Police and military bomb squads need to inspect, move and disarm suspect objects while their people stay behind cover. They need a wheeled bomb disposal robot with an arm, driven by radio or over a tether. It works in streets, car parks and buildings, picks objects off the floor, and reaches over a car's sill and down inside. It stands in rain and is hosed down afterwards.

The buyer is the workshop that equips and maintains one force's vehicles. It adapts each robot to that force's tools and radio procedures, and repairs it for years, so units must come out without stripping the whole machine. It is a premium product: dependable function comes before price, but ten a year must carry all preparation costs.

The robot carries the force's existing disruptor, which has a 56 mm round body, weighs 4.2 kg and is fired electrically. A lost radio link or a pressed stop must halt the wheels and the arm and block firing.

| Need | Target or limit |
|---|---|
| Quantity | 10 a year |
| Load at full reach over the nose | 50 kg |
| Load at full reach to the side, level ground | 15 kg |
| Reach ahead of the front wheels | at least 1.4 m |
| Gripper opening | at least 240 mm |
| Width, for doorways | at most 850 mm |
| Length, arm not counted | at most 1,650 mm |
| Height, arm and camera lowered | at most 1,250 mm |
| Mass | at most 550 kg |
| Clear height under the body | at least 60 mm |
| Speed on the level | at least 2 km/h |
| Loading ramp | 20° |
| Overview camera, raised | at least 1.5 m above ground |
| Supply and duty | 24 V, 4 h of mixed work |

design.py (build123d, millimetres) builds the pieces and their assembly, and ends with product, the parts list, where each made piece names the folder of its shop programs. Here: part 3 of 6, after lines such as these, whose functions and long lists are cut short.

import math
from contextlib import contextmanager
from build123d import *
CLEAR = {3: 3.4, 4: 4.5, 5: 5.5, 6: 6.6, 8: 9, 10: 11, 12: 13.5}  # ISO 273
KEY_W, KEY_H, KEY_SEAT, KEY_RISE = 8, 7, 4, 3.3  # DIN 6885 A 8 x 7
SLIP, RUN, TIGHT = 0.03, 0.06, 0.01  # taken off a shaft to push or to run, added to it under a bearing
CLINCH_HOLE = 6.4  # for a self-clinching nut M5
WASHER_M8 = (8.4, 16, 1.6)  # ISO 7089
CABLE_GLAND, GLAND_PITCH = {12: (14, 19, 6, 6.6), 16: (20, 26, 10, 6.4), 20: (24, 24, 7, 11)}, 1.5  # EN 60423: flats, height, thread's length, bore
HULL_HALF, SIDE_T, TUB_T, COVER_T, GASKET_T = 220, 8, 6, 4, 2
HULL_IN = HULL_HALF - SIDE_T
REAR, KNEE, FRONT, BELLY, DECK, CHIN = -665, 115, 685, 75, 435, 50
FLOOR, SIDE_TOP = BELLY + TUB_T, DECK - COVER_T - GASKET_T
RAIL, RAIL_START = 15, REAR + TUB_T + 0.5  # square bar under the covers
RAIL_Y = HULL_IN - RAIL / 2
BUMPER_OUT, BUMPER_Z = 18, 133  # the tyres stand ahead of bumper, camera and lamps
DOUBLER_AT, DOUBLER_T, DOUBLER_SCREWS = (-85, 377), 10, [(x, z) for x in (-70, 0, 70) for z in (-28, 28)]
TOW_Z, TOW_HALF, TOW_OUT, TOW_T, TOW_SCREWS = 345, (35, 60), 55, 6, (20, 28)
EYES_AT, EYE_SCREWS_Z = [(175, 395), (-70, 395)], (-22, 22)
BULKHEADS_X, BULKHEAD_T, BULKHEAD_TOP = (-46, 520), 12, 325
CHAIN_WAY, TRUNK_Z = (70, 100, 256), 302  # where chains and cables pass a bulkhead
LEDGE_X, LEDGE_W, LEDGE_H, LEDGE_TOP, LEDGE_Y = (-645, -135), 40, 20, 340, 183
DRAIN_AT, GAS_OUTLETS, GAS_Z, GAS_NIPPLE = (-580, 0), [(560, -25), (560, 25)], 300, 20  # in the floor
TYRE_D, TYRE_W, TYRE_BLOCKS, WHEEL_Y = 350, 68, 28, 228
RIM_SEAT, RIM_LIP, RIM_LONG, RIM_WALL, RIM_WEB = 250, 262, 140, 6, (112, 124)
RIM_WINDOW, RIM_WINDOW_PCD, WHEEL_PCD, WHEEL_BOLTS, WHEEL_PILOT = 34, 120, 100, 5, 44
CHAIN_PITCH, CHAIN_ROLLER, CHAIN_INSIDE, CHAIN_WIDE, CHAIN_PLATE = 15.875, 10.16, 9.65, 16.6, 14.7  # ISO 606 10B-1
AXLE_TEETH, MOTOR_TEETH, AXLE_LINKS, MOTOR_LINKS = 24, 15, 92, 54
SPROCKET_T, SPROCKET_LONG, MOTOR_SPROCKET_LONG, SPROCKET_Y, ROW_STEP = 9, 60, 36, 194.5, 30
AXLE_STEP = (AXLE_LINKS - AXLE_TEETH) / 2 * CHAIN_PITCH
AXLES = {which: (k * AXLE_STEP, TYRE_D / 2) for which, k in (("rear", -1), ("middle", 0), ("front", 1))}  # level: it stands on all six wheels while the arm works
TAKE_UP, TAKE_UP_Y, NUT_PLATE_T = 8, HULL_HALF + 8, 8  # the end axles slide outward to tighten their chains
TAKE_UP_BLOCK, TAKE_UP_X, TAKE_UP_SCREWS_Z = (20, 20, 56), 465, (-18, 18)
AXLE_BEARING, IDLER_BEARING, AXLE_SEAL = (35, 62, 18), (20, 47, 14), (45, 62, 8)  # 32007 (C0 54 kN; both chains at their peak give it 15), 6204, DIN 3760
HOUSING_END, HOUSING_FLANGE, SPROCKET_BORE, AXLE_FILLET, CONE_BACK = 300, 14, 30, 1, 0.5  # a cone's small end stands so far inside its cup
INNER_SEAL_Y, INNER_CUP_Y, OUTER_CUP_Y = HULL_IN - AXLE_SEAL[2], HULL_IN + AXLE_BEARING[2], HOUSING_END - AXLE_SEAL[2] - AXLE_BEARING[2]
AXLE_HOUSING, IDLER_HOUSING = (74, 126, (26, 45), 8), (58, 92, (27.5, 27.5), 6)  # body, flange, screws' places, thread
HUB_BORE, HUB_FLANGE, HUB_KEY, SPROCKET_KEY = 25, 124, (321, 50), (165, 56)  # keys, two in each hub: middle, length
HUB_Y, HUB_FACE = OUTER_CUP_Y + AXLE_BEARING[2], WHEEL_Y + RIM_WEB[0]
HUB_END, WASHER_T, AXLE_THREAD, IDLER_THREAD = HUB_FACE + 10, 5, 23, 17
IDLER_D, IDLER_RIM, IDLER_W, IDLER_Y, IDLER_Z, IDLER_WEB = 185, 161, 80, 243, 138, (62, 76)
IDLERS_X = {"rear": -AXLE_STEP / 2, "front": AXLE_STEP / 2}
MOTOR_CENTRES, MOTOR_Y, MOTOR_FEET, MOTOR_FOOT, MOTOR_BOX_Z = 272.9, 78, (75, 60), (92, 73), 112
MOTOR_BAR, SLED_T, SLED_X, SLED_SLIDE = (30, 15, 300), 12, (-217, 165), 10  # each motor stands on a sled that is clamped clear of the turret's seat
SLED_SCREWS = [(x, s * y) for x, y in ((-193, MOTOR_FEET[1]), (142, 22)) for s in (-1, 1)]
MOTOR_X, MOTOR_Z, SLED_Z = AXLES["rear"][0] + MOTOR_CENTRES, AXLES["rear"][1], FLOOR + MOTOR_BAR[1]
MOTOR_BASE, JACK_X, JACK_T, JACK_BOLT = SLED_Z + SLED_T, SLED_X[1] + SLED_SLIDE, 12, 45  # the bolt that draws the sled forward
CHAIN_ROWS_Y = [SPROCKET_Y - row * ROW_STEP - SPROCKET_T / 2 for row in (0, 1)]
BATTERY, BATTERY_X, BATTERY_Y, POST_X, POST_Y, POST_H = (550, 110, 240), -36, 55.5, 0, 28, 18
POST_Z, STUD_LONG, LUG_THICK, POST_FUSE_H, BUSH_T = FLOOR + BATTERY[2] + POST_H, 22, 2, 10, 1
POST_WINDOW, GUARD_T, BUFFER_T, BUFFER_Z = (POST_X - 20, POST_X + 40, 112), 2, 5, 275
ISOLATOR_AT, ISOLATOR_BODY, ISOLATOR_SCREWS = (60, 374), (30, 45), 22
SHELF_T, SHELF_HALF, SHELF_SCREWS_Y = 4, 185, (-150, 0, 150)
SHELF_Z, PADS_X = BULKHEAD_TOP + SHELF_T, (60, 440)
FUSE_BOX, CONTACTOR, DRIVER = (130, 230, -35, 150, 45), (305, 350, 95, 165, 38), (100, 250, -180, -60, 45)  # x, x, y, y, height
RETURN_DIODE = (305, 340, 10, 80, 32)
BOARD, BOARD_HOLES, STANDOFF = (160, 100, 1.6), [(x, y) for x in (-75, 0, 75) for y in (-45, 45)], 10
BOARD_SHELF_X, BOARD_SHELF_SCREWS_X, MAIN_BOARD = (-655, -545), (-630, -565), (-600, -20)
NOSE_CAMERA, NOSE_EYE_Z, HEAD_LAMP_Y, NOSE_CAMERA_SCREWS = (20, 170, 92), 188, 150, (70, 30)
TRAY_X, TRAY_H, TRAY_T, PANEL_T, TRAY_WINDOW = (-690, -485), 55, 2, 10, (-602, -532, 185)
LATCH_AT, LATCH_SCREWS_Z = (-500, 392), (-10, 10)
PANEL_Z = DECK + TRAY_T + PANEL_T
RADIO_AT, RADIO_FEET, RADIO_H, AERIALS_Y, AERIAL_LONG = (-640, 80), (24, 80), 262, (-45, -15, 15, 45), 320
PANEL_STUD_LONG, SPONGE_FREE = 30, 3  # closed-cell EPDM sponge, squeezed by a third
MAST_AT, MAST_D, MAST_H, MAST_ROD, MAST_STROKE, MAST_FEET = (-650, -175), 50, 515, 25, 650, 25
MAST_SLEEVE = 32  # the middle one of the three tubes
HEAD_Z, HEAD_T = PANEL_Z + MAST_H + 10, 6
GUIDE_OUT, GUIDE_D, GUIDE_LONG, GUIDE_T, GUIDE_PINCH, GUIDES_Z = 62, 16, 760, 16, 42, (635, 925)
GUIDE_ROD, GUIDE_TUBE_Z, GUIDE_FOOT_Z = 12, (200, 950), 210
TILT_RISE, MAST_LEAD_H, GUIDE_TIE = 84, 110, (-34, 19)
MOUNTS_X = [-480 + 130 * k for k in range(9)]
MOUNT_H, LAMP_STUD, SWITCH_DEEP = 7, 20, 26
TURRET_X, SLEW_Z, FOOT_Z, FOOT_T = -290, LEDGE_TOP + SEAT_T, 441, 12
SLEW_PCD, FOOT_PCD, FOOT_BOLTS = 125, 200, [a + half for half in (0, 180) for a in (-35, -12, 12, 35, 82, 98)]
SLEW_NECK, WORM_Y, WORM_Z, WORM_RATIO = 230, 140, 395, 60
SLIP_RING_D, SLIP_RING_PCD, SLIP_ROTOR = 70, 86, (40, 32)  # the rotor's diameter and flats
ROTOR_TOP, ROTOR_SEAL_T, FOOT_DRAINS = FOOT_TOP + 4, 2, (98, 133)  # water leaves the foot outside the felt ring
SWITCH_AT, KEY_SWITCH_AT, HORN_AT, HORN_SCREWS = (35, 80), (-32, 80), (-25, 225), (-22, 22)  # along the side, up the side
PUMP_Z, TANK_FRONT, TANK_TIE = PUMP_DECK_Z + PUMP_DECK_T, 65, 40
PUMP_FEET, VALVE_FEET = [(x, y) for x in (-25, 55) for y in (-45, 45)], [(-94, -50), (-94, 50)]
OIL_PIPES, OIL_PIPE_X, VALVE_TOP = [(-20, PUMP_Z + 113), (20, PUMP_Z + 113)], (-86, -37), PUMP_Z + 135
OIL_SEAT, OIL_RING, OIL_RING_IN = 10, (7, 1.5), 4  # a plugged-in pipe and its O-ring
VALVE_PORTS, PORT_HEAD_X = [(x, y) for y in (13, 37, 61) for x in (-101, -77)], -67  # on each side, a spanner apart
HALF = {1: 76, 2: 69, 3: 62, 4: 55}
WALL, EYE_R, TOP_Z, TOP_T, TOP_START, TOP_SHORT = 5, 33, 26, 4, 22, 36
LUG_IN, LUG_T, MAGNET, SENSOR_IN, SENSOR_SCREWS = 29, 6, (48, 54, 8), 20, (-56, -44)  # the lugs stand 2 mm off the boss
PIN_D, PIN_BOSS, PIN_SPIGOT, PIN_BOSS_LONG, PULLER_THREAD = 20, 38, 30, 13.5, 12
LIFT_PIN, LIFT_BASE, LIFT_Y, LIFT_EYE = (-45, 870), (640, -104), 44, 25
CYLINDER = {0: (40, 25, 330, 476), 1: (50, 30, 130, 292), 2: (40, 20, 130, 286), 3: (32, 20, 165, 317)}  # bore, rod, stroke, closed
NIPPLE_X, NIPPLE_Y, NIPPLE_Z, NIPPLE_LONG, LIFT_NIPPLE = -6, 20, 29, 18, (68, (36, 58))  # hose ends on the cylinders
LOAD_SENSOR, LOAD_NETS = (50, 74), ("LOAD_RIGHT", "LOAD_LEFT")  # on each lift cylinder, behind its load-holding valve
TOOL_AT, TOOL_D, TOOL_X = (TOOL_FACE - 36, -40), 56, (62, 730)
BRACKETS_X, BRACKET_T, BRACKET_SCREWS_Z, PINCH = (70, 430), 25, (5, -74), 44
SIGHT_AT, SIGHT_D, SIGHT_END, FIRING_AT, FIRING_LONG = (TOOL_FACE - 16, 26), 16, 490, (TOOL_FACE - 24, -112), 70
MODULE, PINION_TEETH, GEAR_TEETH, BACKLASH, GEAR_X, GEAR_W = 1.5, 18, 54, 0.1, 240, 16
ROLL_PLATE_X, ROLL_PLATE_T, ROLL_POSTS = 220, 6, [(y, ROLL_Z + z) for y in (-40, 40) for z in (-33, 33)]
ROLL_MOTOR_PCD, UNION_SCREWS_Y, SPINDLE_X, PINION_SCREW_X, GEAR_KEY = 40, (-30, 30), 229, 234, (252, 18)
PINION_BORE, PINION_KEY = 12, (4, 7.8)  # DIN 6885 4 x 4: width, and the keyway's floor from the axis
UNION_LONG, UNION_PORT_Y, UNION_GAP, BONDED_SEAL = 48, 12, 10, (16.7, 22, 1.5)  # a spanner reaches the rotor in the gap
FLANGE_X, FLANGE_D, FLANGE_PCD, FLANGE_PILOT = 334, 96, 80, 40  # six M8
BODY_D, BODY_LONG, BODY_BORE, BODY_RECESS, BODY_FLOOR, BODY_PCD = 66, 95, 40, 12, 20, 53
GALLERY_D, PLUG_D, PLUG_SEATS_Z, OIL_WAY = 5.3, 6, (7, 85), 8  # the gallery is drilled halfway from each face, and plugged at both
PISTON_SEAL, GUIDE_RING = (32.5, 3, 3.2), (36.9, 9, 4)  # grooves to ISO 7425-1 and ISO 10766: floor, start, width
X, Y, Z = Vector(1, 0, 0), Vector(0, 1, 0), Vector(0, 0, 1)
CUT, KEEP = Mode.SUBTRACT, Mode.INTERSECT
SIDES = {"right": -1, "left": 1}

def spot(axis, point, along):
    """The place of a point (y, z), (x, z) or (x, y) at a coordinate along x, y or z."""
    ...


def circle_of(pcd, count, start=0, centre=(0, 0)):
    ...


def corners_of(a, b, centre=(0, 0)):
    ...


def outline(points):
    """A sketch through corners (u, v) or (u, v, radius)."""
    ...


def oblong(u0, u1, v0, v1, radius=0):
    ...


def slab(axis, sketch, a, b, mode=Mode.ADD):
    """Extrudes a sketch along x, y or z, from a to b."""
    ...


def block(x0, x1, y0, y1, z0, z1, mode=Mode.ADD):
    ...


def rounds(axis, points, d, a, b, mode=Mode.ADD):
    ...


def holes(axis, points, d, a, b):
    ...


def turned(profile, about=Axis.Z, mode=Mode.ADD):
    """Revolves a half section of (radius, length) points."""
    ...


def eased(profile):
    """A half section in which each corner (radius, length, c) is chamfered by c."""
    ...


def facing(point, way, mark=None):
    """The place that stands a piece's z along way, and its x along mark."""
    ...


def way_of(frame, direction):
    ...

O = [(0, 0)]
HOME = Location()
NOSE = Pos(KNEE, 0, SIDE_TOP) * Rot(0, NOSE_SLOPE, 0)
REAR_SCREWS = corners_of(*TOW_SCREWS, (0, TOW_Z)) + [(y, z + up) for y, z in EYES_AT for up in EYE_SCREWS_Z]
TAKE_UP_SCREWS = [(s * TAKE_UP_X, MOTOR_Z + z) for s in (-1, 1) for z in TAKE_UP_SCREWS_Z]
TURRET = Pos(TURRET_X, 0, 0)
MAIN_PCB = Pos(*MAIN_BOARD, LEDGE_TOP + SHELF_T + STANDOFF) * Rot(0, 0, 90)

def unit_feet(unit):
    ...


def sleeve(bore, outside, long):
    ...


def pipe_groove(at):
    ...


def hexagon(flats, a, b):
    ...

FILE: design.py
def make_standoff():
    with BuildPart() as post:
        hexagon(5.5, 0, STANDOFF)
        rounds("z", O, 3, -6, 0)
        holes("z", O, 3, STANDOFF - 7, STANDOFF)
    return post.part


def make_key(long):
    with BuildPart() as key:
        with BuildSketch(Plane.YZ):
            SlotOverall(long, KEY_W, rotation=90)
        extrude(amount=KEY_H)
    return key.part


def make_clinch_nut():
    with BuildPart() as nut:
        turned([(2.5, -0.9), (CLINCH_HOLE / 2, -0.9), (CLINCH_HOLE / 2, 0), (4.35, 0), (4.35, 2), (2.5, 2)])
    return nut.part


def make_clinch_stud():  # its head sinks flush into the sheet
    with BuildPart() as stud:
        turned(eased([(0, 0), (3, 0), (3, PANEL_STUD_LONG, 0.6), (0, PANEL_STUD_LONG)]))
    return stud.part


def make_vent():
    with BuildPart() as vent:
        turned([(0, -PANEL_T), (8, -PANEL_T), (8, 9, 2), (0, 9)])
        hexagon(20, 0, 4)
    return vent.part


def make_drain_valve():
    with BuildPart() as valve:
        rounds("z", O, 16, -TUB_T, 0)
        hexagon(20, 0, 5)
        holes("z", O, 9, -TUB_T, 5)
    return valve.part


def make_gas_outlet():
    with BuildPart() as outlet:
        rounds("z", O, 10, -TUB_T, 0)
        hexagon(14, 0, 6)
        rounds("z", O, 8, 0, GAS_NIPPLE)
        holes("z", O, 4, -TUB_T, GAS_NIPPLE)
    return outlet.part


def make_sealing_plug():
    """Drawn as set: its ball has spread the sleeve into the hole."""
    r = PLUG_D / 2 + 0.04
    with BuildPart() as plug:
        turned(eased([(0, 0), (r, 0, 0.2), (r, 6.5, 0.3), (0, 6.5)]))
    return plug.part


def make_toggle_latch():
    """Drawn shut; its back lies on y = 0, and its hook over the tray's rim."""
    rim = DECK + TRAY_H - LATCH_AT[1]
    with BuildPart() as latch:
        slab("y", oblong(-11, 11, -17, 36, 4), 0, 2)
        slab("x", outline([(1, 18), (8, 18, 2), (13, 40, 6), (11, 66, 3), (1, 66)]), -10, 10)
        slab("x", outline([(2, 60), (5, 60), (5, rim + 3, 3), (-TRAY_T - 3.5, rim + 3, 3), (-TRAY_T - 3.5, rim - 6), (-TRAY_T - 0.5, rim - 6), (-TRAY_T - 0.5, rim), (2, rim)]), -4, 4)
        holes("y", [(0, z) for z in LATCH_SCREWS_Z], CLEAR[4], 0, 2)
    return latch.part


def make_e_clip():
    with BuildPart() as clip:
        rounds("z", O, 20, 0, 1.2)
        holes("z", O, 10, 0, 1.2)
        block(0, 11, -4.15, 4.15, 0, 1.2, CUT)
    return clip.part


def make_bearing_ring(bearing, outer):
    bore, outside, wide = bearing
    race = bore + 0.32 * (outside - bore)
    a, b = (race + 0.1, outside) if outer else (bore, race)
    with BuildPart() as ring:
        turned(eased([(a / 2, 0, 0.1 if outer else 0.6), (b / 2, 0, 0.6 if outer else 0.1), (b / 2, wide, 0.6 if outer else 0.1), (a / 2, wide, 0.1 if outer else 0.6)]))
    return ring.part


def make_taper_ring(bearing, outer):
    """The cup, or the cone with its rollers; the cup's back is at z = 0."""
    bore, r, wide, cup = bearing[0] / 2, bearing[1] / 2, bearing[2], bearing[2] - 4
    with BuildPart() as ring:
        turned(eased([(r - 5, 0), (r, 0, 0.6), (r, cup), (r - 1.5, cup)] if outer else [(bore, CONE_BACK, 0.6), (r - 4.9, CONE_BACK), (r - 1.55, cup), (r - 6.5, wide), (bore, wide, 1.1)]))
    return ring.part


def make_bush(hinge):
    bore, outside, long = hinge["pin"] / 2, hinge["bush"] / 2, hinge["boss_long"]
    with BuildPart() as bush:
        turned(eased([(bore, -long), (outside, -long, 0.6), (outside, 0), (hinge["flange"] / 2, 0), (hinge["flange"] / 2, hinge["flange_t"]), (bore, hinge["flange_t"], 0.8)]))
    return bush.part


def make_round_nut():
    with BuildPart() as nut:
        turned(eased([(15, 0), (22.5, 0, 0.5), (22.5, 9, 2), (15, 9)]))
        with PolarLocations(22.5, 4):
            Box(4, 5, 20, mode=CUT)
    return nut.part


def make_lip_seal(bore, outside, wide):
    with BuildPart() as seal:
        turned([(outside / 2, 0), (outside / 2, wide), (bore / 2 + 1, wide), (bore / 2, 0.5 * wide), (bore / 2, 0.3 * wide), (bore / 2 + 1.5, 0.2 * wide), (bore / 2 + 2, wide - 2), (outside / 2 - 1.5, wide - 2), (outside / 2 - 1.5, 0)])
    return seal.part


def make_rod_seal():
    """A U-cup, drawn free: both lips stand over their seats."""
    with BuildPart() as seal:
        turned([(10, 5), (10, 3), (9.6, 0.4), (10.9, 0), (11.6, 2.4), (12.4, 2.4), (13.1, 0), (14.3, 0.4), (14, 3), (14, 5)])
    return seal.part


def make_rod_wiper():
    """In a steel case; its lip is drawn free."""
    with BuildPart() as wiper:
        turned([(10.6, 0), (13.6, 0), (14, 0.4), (14, 3.5), (12, 3.5), (10.4, 5), (9.8, 5), (10.6, 2.5)])
    return wiper.part


def make_guide_ring():
    with BuildPart() as ring:
        add(sleeve(GUIDE_RING[0], BODY_BORE - SLIP, GUIDE_RING[2]))
        block(0, BODY_BORE, -1, 1, 0, GUIDE_RING[2], CUT)
    return ring.part


def make_pad_eye():
    with BuildPart() as eye:
        slab("x", oblong(-20, 20, -31, 31, 8), -8, 0)
        slab("y", outline([(-7, -16), (-36, -13, 12), (-36, 13, 12), (-7, 16)]), -4, 4)
        holes("y", [(-21, 0)], 16, -4, 4)
        holes("x", [(0, z) for z in EYE_SCREWS_Z], 6, -8, 0)
    return eye.part


def make_o_ring(bore, cord):
    with BuildPart() as ring:
        Torus((bore + cord) / 2, cord / 2)
    return ring.part


def make_grommet(sheet):
    with BuildPart() as grommet:
        turned([(4.5, -2.5), (7, -2.5), (8.2, 0), (7, 0), (7, sheet), (9.5, sheet), (9.5, sheet + 2.5, 1), (4.5, sheet + 2.5, 1)])
    return grommet.part


def make_cable_gland(d):  # the holes of a multiple insert are drawn as one
    flats, high, thread, bore = CABLE_GLAND[d]
    with BuildPart() as gland:
        turned([(0, -thread), (d / 2, -thread), (d / 2, high - 6), (flats / 2 - 0.5, high - 6), (d / 2 - 1.5, high), (0, high)])
        hexagon(flats, 0, 4)
        hexagon(flats, 7, high - 6)
        holes("z", O, bore, -thread, high)
        holes("z", O, d - 4, -thread, high - 14)
    return gland.part


def make_tie_mount():
    """The cable runs along x, over the saddle."""
    with BuildPart() as mount:
        block(-14, 14, -14, 14, 0, 1.5)
        block(-7, 7, -4, 4, 0, MOUNT_H)
        block(-3.5, 3.5, -4, 4, 1.5, MOUNT_H - 2, CUT)
    return mount.part


# ================================================================ bought units: wheels and chains
def make_tyre():
    r, seat = TYRE_D / 2, RIM_SEAT / 2
    with BuildPart() as tyre:
        turned([(seat, 0), (r - 24, 0), (r, 7, 12), (r, TYRE_W - 7, 12), (r - 24, TYRE_W), (seat, TYRE_W)])
        for z in (TYRE_W / 2 - 11, TYRE_W / 2 + 8):
            turned([(r - 6, z), (r + 1, z), (r + 1, z + 3), (r - 6, z + 3)], mode=CUT)
        for z, wide, turn in ((11, 26, 0), (TYRE_W / 2, 18, 0.5), (TYRE_W - 11, 26, 0)):  # three rows of blocks
            with Locations((0, 0, z)), PolarLocations(r, TYRE_BLOCKS, 360 * turn / TYRE_BLOCKS):
                Box(14, 9, wide, mode=CUT)
    return tyre.part


def make_idler_tyre():
    with BuildPart() as tyre:
        turned([(IDLER_RIM / 2, 0), (IDLER_D / 2, 0, 6), (IDLER_D / 2, IDLER_WEB[1], 6), (IDLER_RIM / 2, IDLER_WEB[1])])
    return tyre.part


def pitch_radius(teeth):
    return CHAIN_PITCH / 2 / math.sin(math.pi / teeth)


def make_sprocket(teeth, hub, long, rows):
    """A tooth gap and one of the two keyways are on +x; the hub points to -z."""
    r, seat, bore = pitch_radius(teeth), CHAIN_ROLLER / 2 + 0.1, SPROCKET_BORE / 2
    gap = outline([(r - seat / math.sin(math.radians(27)), 0, seat), (r + 9, -10.4), (r + 9, 10.4)])
    with BuildPart() as sprocket:
        with BuildSketch(*[Plane.XY.offset(-row * ROW_STEP) for row in range(rows)]):
            Circle(r + 3.5)
            with PolarLocations(0, teeth):
                add(gap, mode=CUT)
        extrude(amount=-SPROCKET_T)
        rounds("z", O, hub, -long, 0)
        turned([(0, 0), (bore + 1.2, 0), (bore, -1.2), (bore, -long), (0, -long)], mode=CUT)
        block(-bore - KEY_RISE, bore + KEY_RISE, -KEY_W / 2, KEY_W / 2, -long, 0, CUT)
    return sprocket.part


def chain_pins(first, second, centres, links):
    """The rollers of a chain round two sprockets, the first at the origin with a roller on top, the second toward +x."""
    r1, r2 = pitch_radius(first), pitch_radius(second)
    lean = math.degrees(math.asin((r1 - r2) / centres))
    wrap1, wrap2 = first * (0.5 + lean / 180), second * (0.5 - lean / 180)
    run = (links - wrap1 - wrap2) / 2
    on = lambda x, r, angle: Vector(x, 0) + Vector(0, r).rotate(Axis.Z, -angle)
    pins = []
    for s in [(k - lean * first / 360) % links for k in range(links)]:
        if s < run:
            pins.append(on(0, r1, lean) * (1 - s / run) + on(centres, r2, lean) * (s / run))
        elif s < run + wrap2:
            pins.append(on(centres, r2, lean + (s - run) * 360 / second))
        elif s < 2 * run + wrap2:
            part = (s - run - wrap2) / run
            pins.append(on(centres, r2, 180 - lean) * (1 - part) + on(0, r1, 180 - lean) * part)
        else:
            pins.append(on(0, r1, 180 - lean + (s - 2 * run - wrap2) * 360 / first))
    return [(p.X, p.Y) for p in pins]


AXLE_CHAIN = chain_pins(AXLE_TEETH, AXLE_TEETH, AXLE_STEP, AXLE_LINKS)
MOTOR_CHAIN = chain_pins(AXLE_TEETH, MOTOR_TEETH, MOTOR_CENTRES, MOTOR_LINKS)


def make_chain(pins):  # inner and outer plates are drawn as one
    with BuildPart() as chain:
        with BuildSketch(mode=Mode.PRIVATE) as plates:
            with Locations(*pins):
                Circle(CHAIN_PLATE / 2)
            with Locations(*[Location(((a[0] + b[0]) / 2, (a[1] + b[1]) / 2), math.degrees(math.atan2(b[1] - a[1], b[0] - a[0]))) for a, b in zip(pins, pins[1:] + pins[:1])]):
                Rectangle(CHAIN_PITCH * 0.8, 11)
        for s in (-1, 1):
            slab("y", plates.sketch, s * CHAIN_INSIDE / 2, s * CHAIN_WIDE / 2)
        rounds("y", pins, CHAIN_ROLLER, -CHAIN_INSIDE / 2, CHAIN_INSIDE / 2)
    return chain.part


def make_traction_motor():
    """Gearbox on its foot, motor, brake and encoder; the output lies along y through the origin."""
    base, (long, wide) = MOTOR_BASE - MOTOR_Z, MOTOR_FOOT
    with BuildPart() as motor:
        slab("y", oblong(-60, 60, base, 95, 12), -46, 46)
        slab("z", oblong(-long, long, -wide, wide, 6), base, base + 10)
        turned([(0, -60), (40, -60), (40, -68), (52, -68), (52, -280, 4), (46, -280), (46, -330, 4), (30, -330), (30, -358, 4), (0, -358)], Axis((0, 0, 50), X))
        block(-135, -85, -25, 25, 95, MOTOR_BOX_Z + 13)  # terminal box
        rounds("y", O, 60, -48, 48)
        holes("y", O, 35.1, -48, 48)
        holes("z", corners_of(*MOTOR_FEET), CLEAR[8], base, base + 10)
    return motor.part


def make_traction_shaft():
    face, r = SPROCKET_Y - ROW_STEP, SPROCKET_BORE / 2
    shoulder = face - MOTOR_SPROCKET_LONG
    with BuildPart() as shaft:
        rounds("z", O, 35, MOTOR_Y - 48, shoulder)
        rounds("z", O, 2 * r - SLIP, shoulder, face - 1)
        block(-r - 3, r + 3, -KEY_W / 2, KEY_W / 2, shoulder + 1, face - 3)  # its two keys
        holes("z", O, 10, face - 25, face)
    return shaft.part


# ================================================================ bought units: turret and hydraulics
def make_slew_housing():
    """Base with the inner race, worm housing, gearhead and motor."""
    worm = [(WORM_Y, WORM_Z - SLEW_Z)]
    with BuildPart() as housing:
        rounds("z", O, 270, 0, 64)
        rounds("x", worm, 60, -100, 100)
        rounds("x", worm, 62, 100, 290)
        rounds("x", worm, 52, 290, 320)
        turned([(80, 10), (124, 10), (124, 60), (SLEW_NECK / 2 + 0.5, 60), (SLEW_NECK / 2 + 0.5, 64), (80, 64)], mode=CUT)
        holes("x", worm, 38, -45, 45)
        holes("x", worm, 20.1, -90, 98)
        holes("z", O, 80, 0, 64)
        holes("z", circle_of(SLEW_PCD, 12, 15), 12, 0, 25)
    return housing.part


def make_slew_ring():
    top = FOOT_Z - SLEW_Z
    with BuildPart() as ring:
        turned([(80.05, 10.1), (122.5, 10.1), (122.5, 59.9), (SLEW_NECK / 2, 59.9), (SLEW_NECK / 2, top), (80.05, top)])
        holes("z", circle_of(FOOT_PCD, FOOT_BOLTS), 12, top - 25, top)
    return ring.part


def make_slew_worm():
    with BuildPart() as worm:
        rounds("x", O, 20, -89.9, 97.9)
        rounds("x", O, 34, -42, 42)
    return worm.part


def make_slip_ring_stator():
    with BuildPart() as stator:
        rounds("z", O, SLIP_RING_D, -38, 85)
        rounds("z", O, 98, -6, 0)
        holes("z", O, SLIP_ROTOR[0] + 0.1, 5, 85)
        holes("z", circle_of(SLIP_RING_PCD, 4, 45), CLEAR[5], -6, 0)
    return stator.part


def make_slip_ring_rotor():
    top = ROTOR_TOP - LEDGE_TOP
    with BuildPart() as rotor:
        rounds("z", O, SLIP_ROTOR[0], 5.1, top)
        for s in (-1, 1):
            block(-25, 25, s * SLIP_ROTOR[1] / 2, s * 25, FOOT_Z - LEDGE_TOP, top, CUT)
    return rotor.part


def make_power_pack():
    """Tank with pump and filter, manifold with relief valve and pressure sensor, motor and speed controller."""
    with BuildPart() as pack:
        slab("z", oblong(-45, TANK_FRONT, -70, 70, 15), 0, 95)
        block(-45, 50, -55, 55, 95, 130)
        turned([(0, 130), (40, 130), (40, 245, 8), (0, 245)])
        block(30, 62, -22, 22, 135, 175)
        rounds("z", [(57, -42)], 13, 95, 112)  # filler
        holes("z", PUMP_FEET, 8, 0, 16)
        holes("x", [(y, z - PUMP_Z) for y, z in OIL_PIPES], 10, -45, OIL_PIPE_X[1])
    return pack.part


def make_valve_bank():
    top = VALVE_TOP - PUMP_Z
    with BuildPart() as bank:
        block(-110, -78, -70, 70, 0, top)
        block(-110, PORT_HEAD_X, -70, 70, top - 14, top)
        rounds("x", [(28 * k, z) for k in range(-2, 3) for z in (30, 70)], 26, -78, -49)  # ten coils
        rounds("z", [(x, s * y) for x, y in VALVE_PORTS for s in (-1, 1)], 10, top, top + NIPPLE_LONG)
        holes("z", VALVE_FEET, 8, 0, 16)
        holes("x", [(y, z - PUMP_Z) for y, z in OIL_PIPES], 10, OIL_PIPE_X[0], -78)
    return bank.part


def eye_width(n):
    return 2 * (HALF[n] - WALL - PIN_BOSS_LONG) - 1

def make_barrel(n):
    """The base pin lies along y at the origin; the base holds the load-holding valves."""
    bore, rod, stroke, closed = CYLINDER[n]
    r, wide = bore / 2 + 5, eye_width(n) if n else LIFT_EYE
    with BuildPart() as barrel:
        turned(eased([(0, 22), (r, 22, 1), (r, closed - 28, 2), (rod / 2 + 0.05, closed - 28), (rod / 2 + 0.05, 60 + stroke), (bore / 2, 60 + stroke), (bore / 2, 36), (0, 36)]), Axis.X)
        rounds("y", O, 34, -wide / 2, wide / 2)
        block(0, 23, -12, 12, -14, 14)
        if n:
            block(22, 35, -NIPPLE_Y - 8, NIPPLE_Y + 8, 0, NIPPLE_Z + 7)
            rounds("x", [(s * NIPPLE_Y, NIPPLE_Z) for s in (-1, 1)], 10, NIPPLE_X, 22)
        else:
            block(24, LIFT_NIPPLE[0] - NIPPLE_LONG, -10, 10, bore / 2 + 1, LIFT_NIPPLE[1][1] + 9)
            rounds("x", [(0, z) for z in LIFT_NIPPLE[1]], 10, 40, LIFT_NIPPLE[0])
            rounds("x", [(0, LOAD_SENSOR[1])], 16, 24, LOAD_SENSOR[0])  # pressure sensor
        holes("y", O, PIN_D, -wide, wide)
    return barrel.part


def make_ram(n):
    """Piston and rod, with the rod's pin at the origin."""
    bore, rod, _, closed = CYLINDER[n]
    wide = eye_width(n + 1) if n else LIFT_EYE
    with BuildPart() as ram:
        rounds("x", O, bore - 0.1, 36 - closed, 60 - closed)
        rounds("x", O, rod, 40 - closed, -22)
        block(-23, 0, -9, 9, -9, 9)
        rounds("y", O, 34, -wide / 2, wide / 2)
        holes("y", O, PIN_D, -wide, wide)
    return ram.part


def make_roll_motor():
    with BuildPart() as motor:
        turned([(0, -122), (21, -122, 2), (21, -58), (26, -58), (26, 0), (12.9, 0), (12.9, 3), (6.05, 3), (6.05, -15), (0, -15)], Axis.X)
        block(-88, -70, -8, 8, 15, 31)  # cable outlet
        holes("x", circle_of(ROLL_MOTOR_PCD, 4, 45), 4, -10, 0)
    return motor.part


def make_roll_motor_shaft():
    with BuildPart() as shaft:
        rounds("z", O, PINION_BORE - TIGHT, ROLL_PLATE_X - 14.9, GEAR_X + GEAR_W)
        block(0, 7.5, -PINION_KEY[0] / 2, PINION_KEY[0] / 2, PINION_SCREW_X - 5, GEAR_X + GEAR_W - 2)  # its key
    return shaft.part


def make_union_housing():
    with BuildPart() as housing:
        rounds("x", O, 44, -UNION_LONG, -UNION_GAP)
        slab("x", oblong(-36, 36, -8, 8, 6), -UNION_GAP - 4, -UNION_GAP)
        rounds("x", [(y, 0) for y in UNION_SCREWS_Y], 10, -UNION_GAP, 0)
        rounds("x", [(s * UNION_PORT_Y, 0) for s in (-1, 1)], 10, -UNION_LONG - NIPPLE_LONG, -UNION_LONG)
        holes("x", O, 22.1, -42, 0)
        holes("x", [(s * UNION_PORT_Y, 0) for s in (-1, 1)], 4, -UNION_LONG - NIPPLE_LONG, -43)
        for y, port, end in ((0, -UNION_PORT_Y, -41), (17, UNION_PORT_Y, -21)):  # one way to the inner pipe, one to the ring groove
            holes("y", [(-45, 0)], 3.2, port, y)
            holes("x", [(y, 0)], 4, -47, end)
        holes("x", O, 36, -24, -20)
        holes("x", [(y, 0) for y in UNION_SCREWS_Y], CLEAR[4], -UNION_GAP - 4, 0)
    return housing.part


def make_union_rotor():
    start, end, tip = ROLL_PLATE_X - 41.9, FLANGE_X + BODY_FLOOR - 0.5, (OIL_SEAT - RUN) / 2
    shoulder = SPINDLE_X - BONDED_SEAL[2]
    with BuildPart() as rotor:
        hexagon(22, ROLL_PLATE_X - UNION_GAP + 1, shoulder)
        holes("z", O, 16, start, shoulder)
        turned([(2.5, start), (11, start), (11, ROLL_PLATE_X - UNION_GAP), (8, ROLL_PLATE_X - UNION_GAP + 3), (8, SPINDLE_X + 11), (6, SPINDLE_X + 11), (6, start + 15), (OIL_WAY / 2, start + 15), (OIL_WAY / 2, end - 9),
                (tip, end - 8), *pipe_groove(FLANGE_X + BODY_FLOOR - OIL_RING_IN), (tip, end), (2.5, end)])
        holes("x", [(0, ROLL_PLATE_X - 22)], 4, 5, 12)
    return rotor.part


# ================================================================ bought units: electrics, cameras and tools
def make_battery():
    long, wide, high = BATTERY
    posts = [(POST_X - BATTERY_X, s * POST_Y) for s in (-1, 1)]
    with BuildPart() as battery:
        slab("z", oblong(0, long, -wide / 2, wide / 2, 6), 0, high)
        chamfer(battery.edges().group_by(Axis.Z)[0], 5)
        rounds("z", posts, 20, high, high + POST_H)
        rounds("z", posts, 8, high, high + POST_H + STUD_LONG)
        holes("x", [(0, GAS_Z - FLOOR)], 5, long - 10, long)  # all cells vent here
    return battery.part


def make_post_fuse():
    """The cable's lug lies under the bush's flange, and touches neither stud nor nut."""
    with BuildPart() as fuse:
        slab("z", oblong(-10, 10, -10, 10, 3), 0, POST_FUSE_H)
        rounds("z", O, 10, POST_FUSE_H, POST_FUSE_H + LUG_THICK)
        rounds("z", O, 18, POST_FUSE_H + LUG_THICK, POST_FUSE_H + LUG_THICK + BUSH_T)
        holes("z", O, 8.4, 0, STUD_LONG)
    return fuse.part


def make_isolator():
    half, deep = ISOLATOR_BODY
    with BuildPart() as isolator:
        slab("y", oblong(-half, half, -half, half, 6), -deep, 0)
        rounds("y", O, 32, 0, SIDE_T + 6)
        slab("y", oblong(-4, 4, -15, 15, 3), 0, SIDE_T + 24)
        holes("y", corners_of(ISOLATOR_SCREWS, ISOLATOR_SCREWS), 6, -10, 0)
    return isolator.part


def make_power_unit(unit):
    """A potted or lidded unit on a base plate, with its corners cut back for the screws."""
    x0, x1, y0, y1, high = unit
    with BuildPart() as box:
        slab("z", oblong(x0, x1, y0, y1, 4), 0, high)
        chamfer(box.edges().group_by(Axis.Z)[-1], 2)
        for x, y in unit_feet(unit):
            block(x - 8, x + 8, y - 8, y + 8, 4, high, CUT)
        holes("z", unit_feet(unit), CLEAR[4], 0, 4)
        if unit == DRIVER:  # cooling fins
            for y in range(y0 + 22, y1 - 20, 9):
                block(x0, x1, y, y + 5, high - 10, high, CUT)
    return box.part


def make_angle_sensor():
    """A read head that hangs from a sheet at z = 0, beside a magnet ring about x = 0."""
    with BuildPart() as head:
        block(SENSOR_SCREWS[0] - 6, -MAGNET[1] / 2 - 2, -4.5, 4.5, -30, 0)
        holes("z", [(x, 0) for x in SENSOR_SCREWS], 4, -9, 0)
    return head.part


def make_nose_camera():
    deep, wide, high = NOSE_CAMERA
    with BuildPart() as camera:
        slab("x", oblong(-wide / 2, wide / 2, -high / 2, high / 2, 5), 0, deep)
        slab("x", oblong(5 - wide / 2, wide / 2 - 5, 5 - high / 2, high / 2 - 5, 3), 14, deep, CUT)  # hood
        turned([(0, -14), (8, -14), (8, 14), (22, 14), (22, 18), (18, 18), (0, 16)], Axis.X)  # lens, and the socket behind
        rounds("x", [(-52, 0), (52, 0)], 20, 14, 17)  # ultrasonic range sensors
        holes("x", corners_of(*NOSE_CAMERA_SCREWS), 6, 0, 12)
    return camera.part


def make_head_lamp():
    with BuildPart() as lamp:
        slab("z", oblong(-38, 38, -42, 42, 12), 0, 18)
        slab("z", oblong(-33, 33, -37, 37, 8), 15, 18, CUT)
        rounds("z", corners_of(16, 18), 26, 15, 17)
        rounds("z", O, 10, -LAMP_STUD, 0)
    return lamp.part


def make_deck_lamp():
    with BuildPart() as lamp:
        turned([(0, -28), (15, -28, 9), (19, 5), (19, 24), (16, 24), (0, 22)], Axis((0, 0, 31), X))
        rounds("z", O, 22, 0, 20)
        rounds("z", O, 10, -LAMP_STUD, 0)
    return lamp.part


def make_rear_lamp():
    with BuildPart() as lamp:
        slab("x", oblong(-55, 55, 88, 162, 10), -24, 20)
        chamfer(lamp.edges().group_by(Axis.X)[-1], 8)
        slab("x", oblong(-50, 50, 93, 157, 6), -24, -22, CUT)
        rounds("z", O, 18, 0, 90)
        rounds("z", O, 10, -9, 0)
    return lamp.part


def make_radio():
    with BuildPart() as radio:
        slab("z", oblong(-35, 35, -88, 88, 5), 0, 4)
        slab("z", oblong(-35, 35, -55, 55, 4), 0, RADIO_H - 70)
        slab("z", oblong(-48, 45, -72, 72, 4), RADIO_H - 74, RADIO_H)
        rounds("z", [(0, y) for y in AERIALS_Y], 16, RADIO_H, RADIO_H + 12)
        holes("z", corners_of(*RADIO_FEET), CLEAR[6], 0, 4)
    return radio.part


def make_aerial():
    with BuildPart() as aerial:
        turned([(8, 0), (10.5, 0), (10.5, 22), (7, 25), (7, 75), (5.5, 80), (5.5, AERIAL_LONG, 3), (0, AERIAL_LONG), (0, 14), (8, 14)])
    return aerial.part


def make_panel_socket(shell):
    """A sealed socket with its cap on."""
    r = shell / 2
    with BuildPart() as socket:
        turned([(0, -PANEL_T - 4), (10, -PANEL_T - 4), (10, 0), (r, 0), (r, 45), (r + 2, 45), (r + 2, 85, 3), (0, 85)])
        hexagon(27, 0, 6)
    return socket.part


def make_stop_button():
    with BuildPart() as button:
        turned([(0, -PANEL_T - 10), (11, -PANEL_T - 10), (11, 0), (17, 0), (17, 48), (10, 48), (10, 56), (20, 58), (20, 70, 6), (0, 72)])
    return button.part


def make_panel_switch(wide, high):
    """A turn switch with a legend plate; the panel's face is z = 0 and x is up."""
    with BuildPart() as switch:
        slab("z", oblong(-high / 2, high / 2, -wide / 2, wide / 2, 3), 0, 5)
        rounds("z", O, 22, -12, 0)
        rounds("z", O, 20, -SWITCH_DEEP, 0)
        rounds("z", O, 6, 0, 12)
    return switch.part


def make_switch_knob(d):
    with BuildPart() as knob:
        rounds("z", O, d, 5, 14)
        slab("z", oblong(-d / 8, d / 8, -0.6 * d, 0.6 * d, 2), 8, 26)
        holes("z", O, 6, 5, 12)
    return knob.part


def make_horn_speaker():
    """A horn speaker on its foot; the foot's face is y = 0."""
    with BuildPart() as horn:
        turned([(0, -25), (36, -25, 14), (38, 35), (50, 75), (66, 105), (66, 112), (62, 112), (46, 77), (34, 45), (16, 45), (14, 95, 8), (0, 95)], Axis((0, 72, 0), X))
        block(-32, 32, 0, 12, -16, 16)
        block(-12, 12, 0, 42, -12, 12)
        rounds("y", O, 12, -5, 0)
        holes("y", [(x, 0) for x in HORN_SCREWS], 5, 0, 11)
    return horn.part


def make_mast_tube():
    with BuildPart() as tube:
        slab("z", oblong(-32, 32, -32, 32, 6), 0, 8)
        turned([(0, 0), (MAST_D / 2, 0), (MAST_D / 2, MAST_H - 14), (20, MAST_H - 12), (20, MAST_H), (0, MAST_H)])
        block(0, 45, -14, 14, 45, MAST_LEAD_H)  # cable box
        holes("z", corners_of(MAST_FEET, MAST_FEET), CLEAR[6], 0, 8)
        holes("z", O, MAST_SLEEVE + 0.1, 60, MAST_H)
        holes("z", O, 36.1, 60, 80 + MAST_STROKE / 2)
    return tube.part


def make_mast_sleeve():
    with BuildPart() as stage:
        turned([(0, 60), (18, 60), (18, 80), (MAST_SLEEVE / 2, 80), (MAST_SLEEVE / 2, MAST_H + 4), (0, MAST_H + 4)])
        holes("z", O, MAST_ROD + 0.1, 90, MAST_H + 4)
        holes("z", O, 28.1, 90, 110 + MAST_STROKE / 2)
    return stage.part


def make_mast_rod():
    top = HEAD_Z - PANEL_Z
    with BuildPart() as rod:
        turned([(0, 90), (14, 90), (14, 110), (MAST_ROD / 2, 110), (MAST_ROD / 2, top), (6, top), (6, top + 20), (0, top + 20)])
    return rod.part


def make_pan_base():
    with BuildPart() as base:
        turned([(6, 0), (28, 0), (34, 34), (10.05, 34), (10.05, 22), (0, 22), (0, 18), (6, 18)])
        block(20, 48, -9, 9, 2, 22)  # cable outlet
    return base.part


def make_pan_yoke():
    with BuildPart() as yoke:
        turned([(0, 22.1), (10, 22.1), (10, 34.1), (34, 34.1), (44, 42), (0, 42)])
        block(-24, 24, -44, 44, 22, 42, KEEP)
        for s in (-1, 1):
            slab("y", outline([(-24, 40), (24, 40), (18, TILT_RISE + 16, 14), (-18, TILT_RISE + 16, 14)]), s * 35.1, s * 43)
        holes("y", [(0, TILT_RISE)], 12.1, -41, 41)
    return yoke.part


def make_mast_camera():
    with BuildPart() as camera:
        slab("x", oblong(-35, 35, -24, 26, 8), -85, 80)
        slab("x", oblong(-35, 35, 22, 29, 3), -85, 98)  # sun shade
        holes("x", O, 36, 76, 80)
        rounds("y", O, 12, -40.9, 40.9)
    return camera.part


def make_arm_camera():
    with BuildPart() as camera:
        turned([(0, -14), (4, -14), (4, 0), (19, 0), (19, 16), (17, 16), (17, 120), (14, 120), (14, 114), (0, 114)])
    return camera.part


def make_disruptor():
    """A bought water-jet tool, drawn by its outside."""
    start, end = TOOL_X
    r, clamped = TOOL_D / 2, BRACKETS_X[1] + BRACKET_T + 6
    with BuildPart() as tool:
        turned([(0, start), (r, start, 4), (r, clamped), (r + 5, clamped), (r + 5, 600), (r - 4, 612), (r - 4, 630), (r, 634), (r, end - 20), (r - 8, end), (0, end)])
    return tool.part


def make_firing_socket():
    with BuildPart() as socket:
        turned([(0, -BRACKET_T), (10, -BRACKET_T), (10, 0), (17, 0), (17, 38), (13, 42), (13, 56), (6, FIRING_LONG), (0, FIRING_LONG)])
    return socket.part


# ================================================================ where each copy goes, in the order of assembly
PLACES, BODIES, JOINS, STEPS = {}, {"chassis": []}, [], [[]]
JOINTS, LOOPS, COUPLES, DRIVES, WHEELS = [], [], [], [], []


def place(name, body, *spots):
    """Names and places copies of a piece."""
    have = PLACES.setdefault(name, [])
    names = [f"{name}-{len(have) + k + 1}" for k in range(len(spots))]
    have += spots
    BODIES.setdefault(body, []).extend(names)
    return names


def step(names, way=None, travel=60, **words):
    STEPS[-1].append({"put": names, **({} if way is None else {"from": way, "travel": travel}), **words})
    return names


def join(how, names, *others):
    JOINS.extend([name, other, how] for name in names for group in others for other in group)
    return names


def fit(name, body, spots, way=None, travel=60, **words):
    return step(place(name, body, *(spots if isinstance(spots, list) else [spots])), way, travel, **words)


def unit(parts, way=None, travel=60, **words):
    """The parts (name, body, place) of one bought unit go in together."""
    return step([place(*part)[0] for part in parts], way, travel, **words)


def screws(name, body, frame, axis, points, seat, side, travel=None, then=()):
    """Fasteners that come from one side along an axis of a frame, and bear at the coordinate seat."""
    out, travel = spot(axis, (0, 0), side), travel or int(name.split("x")[-1]) + 2
    way = {"path": [way_of(frame, out) * travel, *then]} if then else {"way": way_of(frame, out), "travel": travel}
    return fit(name, body, [frame * facing(spot(axis, p, seat), out) for p in points], **way)


@contextmanager
def built_aside(name, way=None, travel=200, **words):
    STEPS.append([])
    yield
    steps = STEPS.pop()
    STEPS[-1].append({"group": name, "steps": steps})
    step(["@" + name], way, travel, **words)


def joint(name, on, moves, at, axis, span=None, kind="hinge", **words):
    JOINTS.append({"name": name, "type": kind, "on": on, "moves": moves, "at": at, "axis": axis, **({"range": span} if span else {}), **words})


def drive(name, by, rated, peak, speed, brake=True):
    DRIVES.append({"joint": name, "by": by, "rated": rated, "peak": peak, "speed": speed, "brake": brake})


def ball_bearing(name, body, at, way):
    return unit([(f"{name} outer ring", "chassis", at), (f"{name} inner ring", body, at)], way, 110)


def roller_bearing(name, on, body, at):
    return unit([(f"{name} cup", on, at), (f"{name} cone", body, at)], way_of(at, Z), 110)


# ---------------------------------------------------------------- hull weldment (MIG)
FLANGE_EDGE = AXLE_STEP - AXLE_HOUSING[1] / 2
with built_aside("hull"):
    tub = fit("Hull tub", "chassis", HOME)
    join("weld", fit("Motor bar", "chassis", [Pos(MOTOR_X + x, 0, FLOOR) for x, _ in SLED_SCREWS[::2]], Z, 400), tub)
    join("weld", fit("Jack block", "chassis", [Pos(MOTOR_X + JACK_X, s * MOTOR_Y, 0) for s in (-1, 1)], Z, 400), tub)
    join("weld", fit("Battery cleat", "chassis", [Pos(0, s * (BATTERY_Y + (BATTERY[1] + RAIL) / 2 + 1.5), FLOOR) for s in (-1, 1)], Z, 400), tub)
    bulkheads = join("weld", fit("Bulkhead", "chassis", [Pos(x, 0, 0) for x in BULKHEADS_X], Z, 400), tub)
    join("weld", fit("Guide foot", "chassis", Pos(MAST_AT[0] - GUIDE_OUT, MAST_AT[1], GUIDE_FOOT_Z), -X), tub)
    join("weld", fit("Bumper", "chassis", Pos(FRONT, 0, BUMPER_Z), X), tub)
    hull_side = {}
    for side, s in SIDES.items():
        with built_aside(f"{side} hull side", s * Y):
            hull_side[s] = fit("Left hull side" if s > 0 else "Hull side", "chassis", Pos(0, s * (HULL_IN + SIDE_T / 2), 0))
            join("weld", fit("Ledge", "chassis", Pos(0, s * LEDGE_Y, LEDGE_TOP - LEDGE_H / 2) * Rot(90 - 90 * s, 0, 0), -s * Y), hull_side[s])
            join("weld", fit("Deck rail", "chassis", Pos(0, s * RAIL_Y, SIDE_TOP), -s * Y), hull_side[s])
            join("weld", fit("Nose rail", "chassis", NOSE * Pos(0, s * RAIL_Y, 0), -s * Y), hull_side[s])
        join("weld", hull_side[s], tub, bulkheads)

for s in (-1, 1):
    at = Pos(DOUBLER_AT[0], 0, DOUBLER_AT[1])
    fit("Side doubler", "chassis", at * Pos(0, s * (HULL_IN - DOUBLER_T / 2), 0), path=[-s * Y * 50, Z * 200])
    screws("Button screw M6x20", "chassis", at, "y", DOUBLER_SCREWS, s * HULL_HALF, s)
    fit("Axle jack", "chassis", [Pos(k * TAKE_UP_X, 0, MOTOR_Z) * Rot(0, 0, 90 - 90 * s) for k in (-1, 1)], s * Y)
    screws("Cap screw M8x25", "chassis", HOME, "y", TAKE_UP_SCREWS, s * HULL_IN, -s, 30, [Z * 2, s * Y * -50, Z * 400])
fit("Tow bracket", "chassis", Pos(REAR, 0, TOW_Z), -X)
fit("Pad eye", "chassis", [Pos(REAR, *p) for p in EYES_AT], -X)
screws("Button screw M6x12", "chassis", HOME, "x", REAR_SCREWS, REAR + TUB_T, 1, 50, [Z * 300])
screws("Drain valve", "chassis", HOME, "z", [DRAIN_AT], BELLY, -1, 20)
screws("Gas outlet", "chassis", HOME, "z", GAS_OUTLETS, FLOOR, 1, 20)

# ---------------------------------------------------------------- axle units
OUT_OF_HULL = [X * 54, Z * 400]
for side, s in SIDES.items():
    out = s * Y
    for which, (x, z) in AXLES.items():
        wheel, at = f"{side} {which} wheel", facing((x, 0, z), out, Z)
        with built_aside(f"{side} {which} axle unit", out, 120):
            housing = fit("Axle housing", "chassis", at)
            inner = roller_bearing("Axle bearing", "chassis", wheel, at * facing((0, 0, INNER_CUP_Y), -Z))
            join("press", [inner[0], *fit("Axle seal", "chassis", at * facing((0, 0, HULL_IN), -Z), -out)], housing)
            axle = fit("Axle", wheel, at, -out, 170)
            fit("Axle spacer", wheel, at * Pos(0, 0, INNER_CUP_Y - CONE_BACK), out, 140)
            outer = roller_bearing("Axle bearing", "chassis", wheel, at * Pos(0, 0, OUTER_CUP_Y))
            join("press", [outer[0], *fit("Axle seal", "chassis", at * Pos(0, 0, HUB_Y), out, 80)], housing)
            join("press", [inner[1], outer[1]], axle)
            for d, (middle, long), away in ((HUB_BORE, HUB_KEY, out), (SPROCKET_BORE, SPROCKET_KEY, -out)):
                for k in (-1, 1):
                    fit(f"Key 8x7x{long}", wheel, at * Rot(0, 0, 90 - 90 * k) * Pos(d / 2 - KEY_SEAT, 0, middle), path=[Z * k * (KEY_SEAT + 0.2), away * 70])
        fit("Nut plate", "chassis", Pos(x, s * (HULL_IN - NUT_PLATE_T / 2), z), path=[out * -80, *OUT_OF_HULL])
        screws("Washer M8", "chassis", HOME, "y", corners_of(*AXLE_HOUSING[2], (x, z)), s * (HULL_HALF + HOUSING_FLANGE), s, 80)
        screws("Cap screw M8x35", "chassis", HOME, "y", corners_of(*AXLE_HOUSING[2], (x, z)), s * (HULL_HALF + HOUSING_FLANGE + WASHER_M8[2]), s)
        fit("Wheel hub", wheel, at, out, 80)
        fit("Axle washer", wheel, at * Pos(0, 0, HUB_END), out)
        screws("Button screw M10x25", wheel, at, "z", O, HUB_END + WASHER_T, 1)
        joint(wheel, "chassis", wheel, (x, s * (WHEEL_Y + TYRE_W), z), Y)
    for k in (-1, 1):
        screws("Set screw M8x25", "chassis", HOME, "x", [(s * TAKE_UP_Y, MOTOR_Z)], k * (FLANGE_EDGE - 25), -k)
    for which, x in IDLERS_X.items():
        wheel, at = f"{side} {which} small wheel", facing((x, 0, IDLER_Z), out, Z)
        with built_aside(f"{side} {which} idler unit", out):
            housing = fit("Idler housing", "chassis", at)
            outer = ball_bearing("Idler bearing", wheel, at * Pos(0, 0, HOUSING_END - IDLER_BEARING[2]), out)
            axle = fit("Idler axle", wheel, at, out, 110)
            fit("Idler spacer", wheel, at * Pos(0, 0, HULL_IN + IDLER_BEARING[2]), -out, 100)
            inner = ball_bearing("Idler bearing", wheel, at * Pos(0, 0, HULL_IN), -out)
            join("press", [inner[0], outer[0]], housing)
            join("press", [inner[1], outer[1]], axle)
            disc = fit("Idler wheel", wheel, at * Pos(0, 0, IDLER_Y) * Rot(0, 0, 50), out, 100)
            fit("Idler washer", wheel, at * Pos(0, 0, HULL_IN - WASHER_T), -out)
            screws("Button screw M8x20", wheel, at, "z", O, HULL_IN - WASHER_T, -1)
            fit("Idler washer", wheel, at * Pos(0, 0, IDLER_Y + IDLER_WEB[1]), out)
            screws("Button screw M8x20", wheel, at, "z", O, IDLER_Y + IDLER_WEB[1] + WASHER_T, 1)
            join("glue", fit("Idler tyre", wheel, at * Pos(0, 0, IDLER_Y), -out, 140), disc)
        screws("Cap screw M6x20", "chassis", at, "z", corners_of(*IDLER_HOUSING[2]), HULL_IN, -1, 70, [X * 2, Z * 400])
        joint(wheel, "chassis", wheel, (x, s * HOUSING_END, IDLER_Z), Y)

# ---------------------------------------------------------------- sprockets, traction motors, chains and wheels
MOTOR_PHASE = Vector(next((x - MOTOR_CENTRES, 0, z) for x, z in MOTOR_CHAIN if x > MOTOR_CENTRES + 20))
teeth, traction = {}, {}
for side, s in SIDES.items():
    for which, (x, z) in AXLES.items():
        wheel, at, end = f"{side} {which} wheel", facing((x, 0, z), s * Y, Z), SPROCKET_Y - SPROCKET_LONG - WASHER_T
        teeth[wheel] = fit("Axle sprocket", wheel, at * Pos(0, 0, SPROCKET_Y), path=[-s * Y * SPROCKET_LONG, *OUT_OF_HULL])
        fit("Axle washer", wheel, at * Pos(0, 0, end), path=[-s * Y * 10, *OUT_OF_HULL])
        screws("Button screw M10x25", wheel, at, "z", O, end, -1, then=OUT_OF_HULL)
for side, s in SIDES.items():
    out, motor, (rear, middle, front) = s * Y, f"{side} motor", [f"{side} {which} wheel" for which in AXLES]
    at, sled = facing((MOTOR_X, 0, MOTOR_Z), out, MOTOR_PHASE), Pos(MOTOR_X, s * MOTOR_Y, SLED_Z)
    with built_aside(f"{side} traction unit", path=[Z * 75 + X * 15, out * -8, Z * 300]):
        fit("Motor sled", "chassis", sled)
        screws("Jack bolt M8x45", "chassis", sled, "x", [(0, SLED_T / 2)], JACK_X + JACK_T, 1)
        traction[s] = unit([("Traction motor", "chassis", Pos(MOTOR_X, s * MOTOR_Y, MOTOR_Z)), ("Traction shaft", motor, at)], Z)
        screws("Cap screw M8x25", "chassis", sled, "z", corners_of(*MOTOR_FEET), SLED_T + 10, 1)
        teeth[motor] = fit("Motor sprocket", motor, at * Pos(0, 0, SPROCKET_Y - ROW_STEP), out)
        fit("Axle washer", motor, at * Pos(0, 0, SPROCKET_Y - ROW_STEP), out)
        screws("Button screw M10x25", motor, at, "z", O, SPROCKET_Y - ROW_STEP + WASHER_T, 1)
    screws("Washer M8", "chassis", sled, "z", SLED_SCREWS, SLED_T, 1, 400)
    screws("Cap screw M8x25", "chassis", sled, "z", SLED_SCREWS, SLED_T + WASHER_M8[2], 1)
    joint(motor, "chassis", motor, (MOTOR_X, s * MOTOR_Y, MOTOR_Z), Y)
    drive(rear, traction[s], 200, 300, 225)  # 3.2 N m x 50 x 24/15 x 0.78; the peak is the driver's limit of 75 A
    for name, k, row, follows, leads in (("Motor chain", -1, 1, motor, rear), ("Axle chain", -1, 0, middle, rear), ("Axle chain", 1, 1, front, middle)):
        chain = fit(name, "chassis", Pos(k * AXLE_STEP, s * CHAIN_ROWS_Y[row], MOTOR_Z) * Rot(0, 0, 90 + 90 * k), in_place="opened")  # closed by its connecting link
        COUPLES.append({"follows": follows, "drive": leads, "between": teeth[follows] + teeth[leads], "belt": chain[0]})
    for which, (x, z) in AXLES.items():
        wheel, at = f"{side} {which} wheel", facing((x, s * WHEEL_Y, z), out, Z)
        with built_aside(wheel, out, 150):
            rim = fit("Rim", wheel, at)
            WHEELS.append([wheel, *[join("glue", fit("Tyre", wheel, at * Pos(0, 0, k * TYRE_W) * Rot(0, 0, k * 180 / TYRE_BLOCKS), -out, 150), rim)[0] for k in (1, 0)]])
        screws("Button screw M10x25", wheel, at, "z", circle_of(WHEEL_PCD, WHEEL_BOLTS, 180 / WHEEL_BOLTS), RIM_WEB[1], 1)

# ---------------------------------------------------------------- nose, batteries and electronics
mounts = {s: join("glue", fit("Tie mount", "chassis", [facing((x, s * HULL_IN, TRUNK_Z), -s * Y, X) for x in MOUNTS_X], path=[-s * Y * 50, Z * 200]), hull_side[s]) for s in (-1, 1)}
fit("Nose camera", "chassis", Pos(FRONT, 0, NOSE_EYE_Z), X)
screws("Button screw M6x16", "chassis", HOME, "x", corners_of(*NOSE_CAMERA_SCREWS, (0, NOSE_EYE_Z)), FRONT - TUB_T, -1, 50, [Z * 300])
fit("Head lamp", "chassis", [facing((FRONT, s * HEAD_LAMP_Y, NOSE_EYE_Z), X, Z) for s in (-1, 1)], X)
screws("Nut M10", "chassis", HOME, "x", [(s * HEAD_LAMP_Y, NOSE_EYE_Z) for s in (-1, 1)], FRONT - TUB_T, -1, 25)
join("glue", fit("Battery buffer", "chassis", Pos(BULKHEADS_X[0] + BULKHEAD_T / 2, 0, BUFFER_Z), path=[X * 30, Z * 200]), bulkheads[:1])
batteries = fit("Battery", "chassis", [Pos(BATTERY_X, s * BATTERY_Y, FLOOR) for s in (-1, 1)], Z, 400)
with built_aside("power shelf", Z):
    shelf = fit("Power shelf", "chassis", Pos(0, 0, BULKHEAD_TOP))
    join("glue", fit("Battery pad", "chassis", [Pos(x, 0, BULKHEAD_TOP) for x in PADS_X], -Z), shelf)
    join("glue", fit("Post guard", "chassis", Pos(0, 0, SHELF_Z), Z), shelf)
    for name, sizes in (("Fuse box", FUSE_BOX), ("Contactor", CONTACTOR), ("Return diode", RETURN_DIODE), ("Traction driver", DRIVER)):
        fit(name, "chassis", Pos(0, 0, SHELF_Z), Z)
        screws("Cap screw M4x8", "chassis", HOME, "z", unit_feet(sizes), SHELF_Z + 4, 1)
screws("Button screw M6x16", "chassis", HOME, "z", [(x, y) for x in BULKHEADS_X for y in SHELF_SCREWS_Y], SHELF_Z, 1)
fit("Battery link", "chassis", Pos(POST_X, 0, POST_Z), Z)
screws("Nut M8", "chassis", HOME, "z", [(POST_X, s * (BATTERY_Y - POST_Y)) for s in (-1, 1)], POST_Z + 3, 1, 25)
fit("Post fuse", "chassis", Pos(POST_X, BATTERY_Y + POST_Y, POST_Z), Z)
for s in (-1, 1):
    screws("Nut M8", "chassis", HOME, "z", [(POST_X, s * (BATTERY_Y + POST_Y))], POST_Z + LUG_THICK + (POST_FUSE_H + BUSH_T) * (s > 0), 1, 25)
fit("Isolator", "chassis", Pos(ISOLATOR_AT[0], HULL_IN, ISOLATOR_AT[1]), path=[Y * -50, Z * 200])
screws("Button screw M6x16", "chassis", HOME, "y", corners_of(ISOLATOR_SCREWS, ISOLATOR_SCREWS, ISOLATOR_AT), HULL_HALF, 1)
fit("Board shelf", "chassis", Pos(0, 0, LEDGE_TOP), Z, 150)
screws("Button screw M6x16", "chassis", HOME, "z", [(x, s * LEDGE_Y) for x in BOARD_SHELF_SCREWS_X for s in (-1, 1)], LEDGE_TOP + SHELF_T, 1)
screws("Standoff", "chassis", MAIN_PCB, "z", BOARD_HOLES, -STANDOFF, 1, 20)


def fit_board(name, body, at):
    fit(name, body, at, way_of(at, Z), 120)
    screws("Cap screw M3x6", body, at, "z", BOARD_HOLES, BOARD[2], 1)


fit_board("Main board", "chassis", MAIN_PCB)

# ---------------------------------------------------------------- slewing drive
with built_aside("slewing unit", Z):
    slew = unit([("Slew housing", "chassis", TURRET * Pos(0, 0, SLEW_Z)), ("Slew ring", "column", TURRET * Pos(0, 0, SLEW_Z)), ("Slew worm", "turret worm", TURRET * Pos(0, WORM_Y, WORM_Z))])
    fit("Turret seat", "chassis", TURRET * Pos(0, 0, LEDGE_TOP), -Z)
    screws("Cap screw M12x40", "chassis", TURRET, "z", circle_of(SLEW_PCD, 12, 15), LEDGE_TOP, -1)
    unit([("Slip ring stator", "chassis", TURRET * Pos(0, 0, LEDGE_TOP)), ("Slip ring rotor", "column", TURRET * Pos(0, 0, LEDGE_TOP))], -Z, 140)
    screws("Cap screw M5x16", "chassis", TURRET, "z", circle_of(SLIP_RING_PCD, 4, 45), LEDGE_TOP - 6, -1)
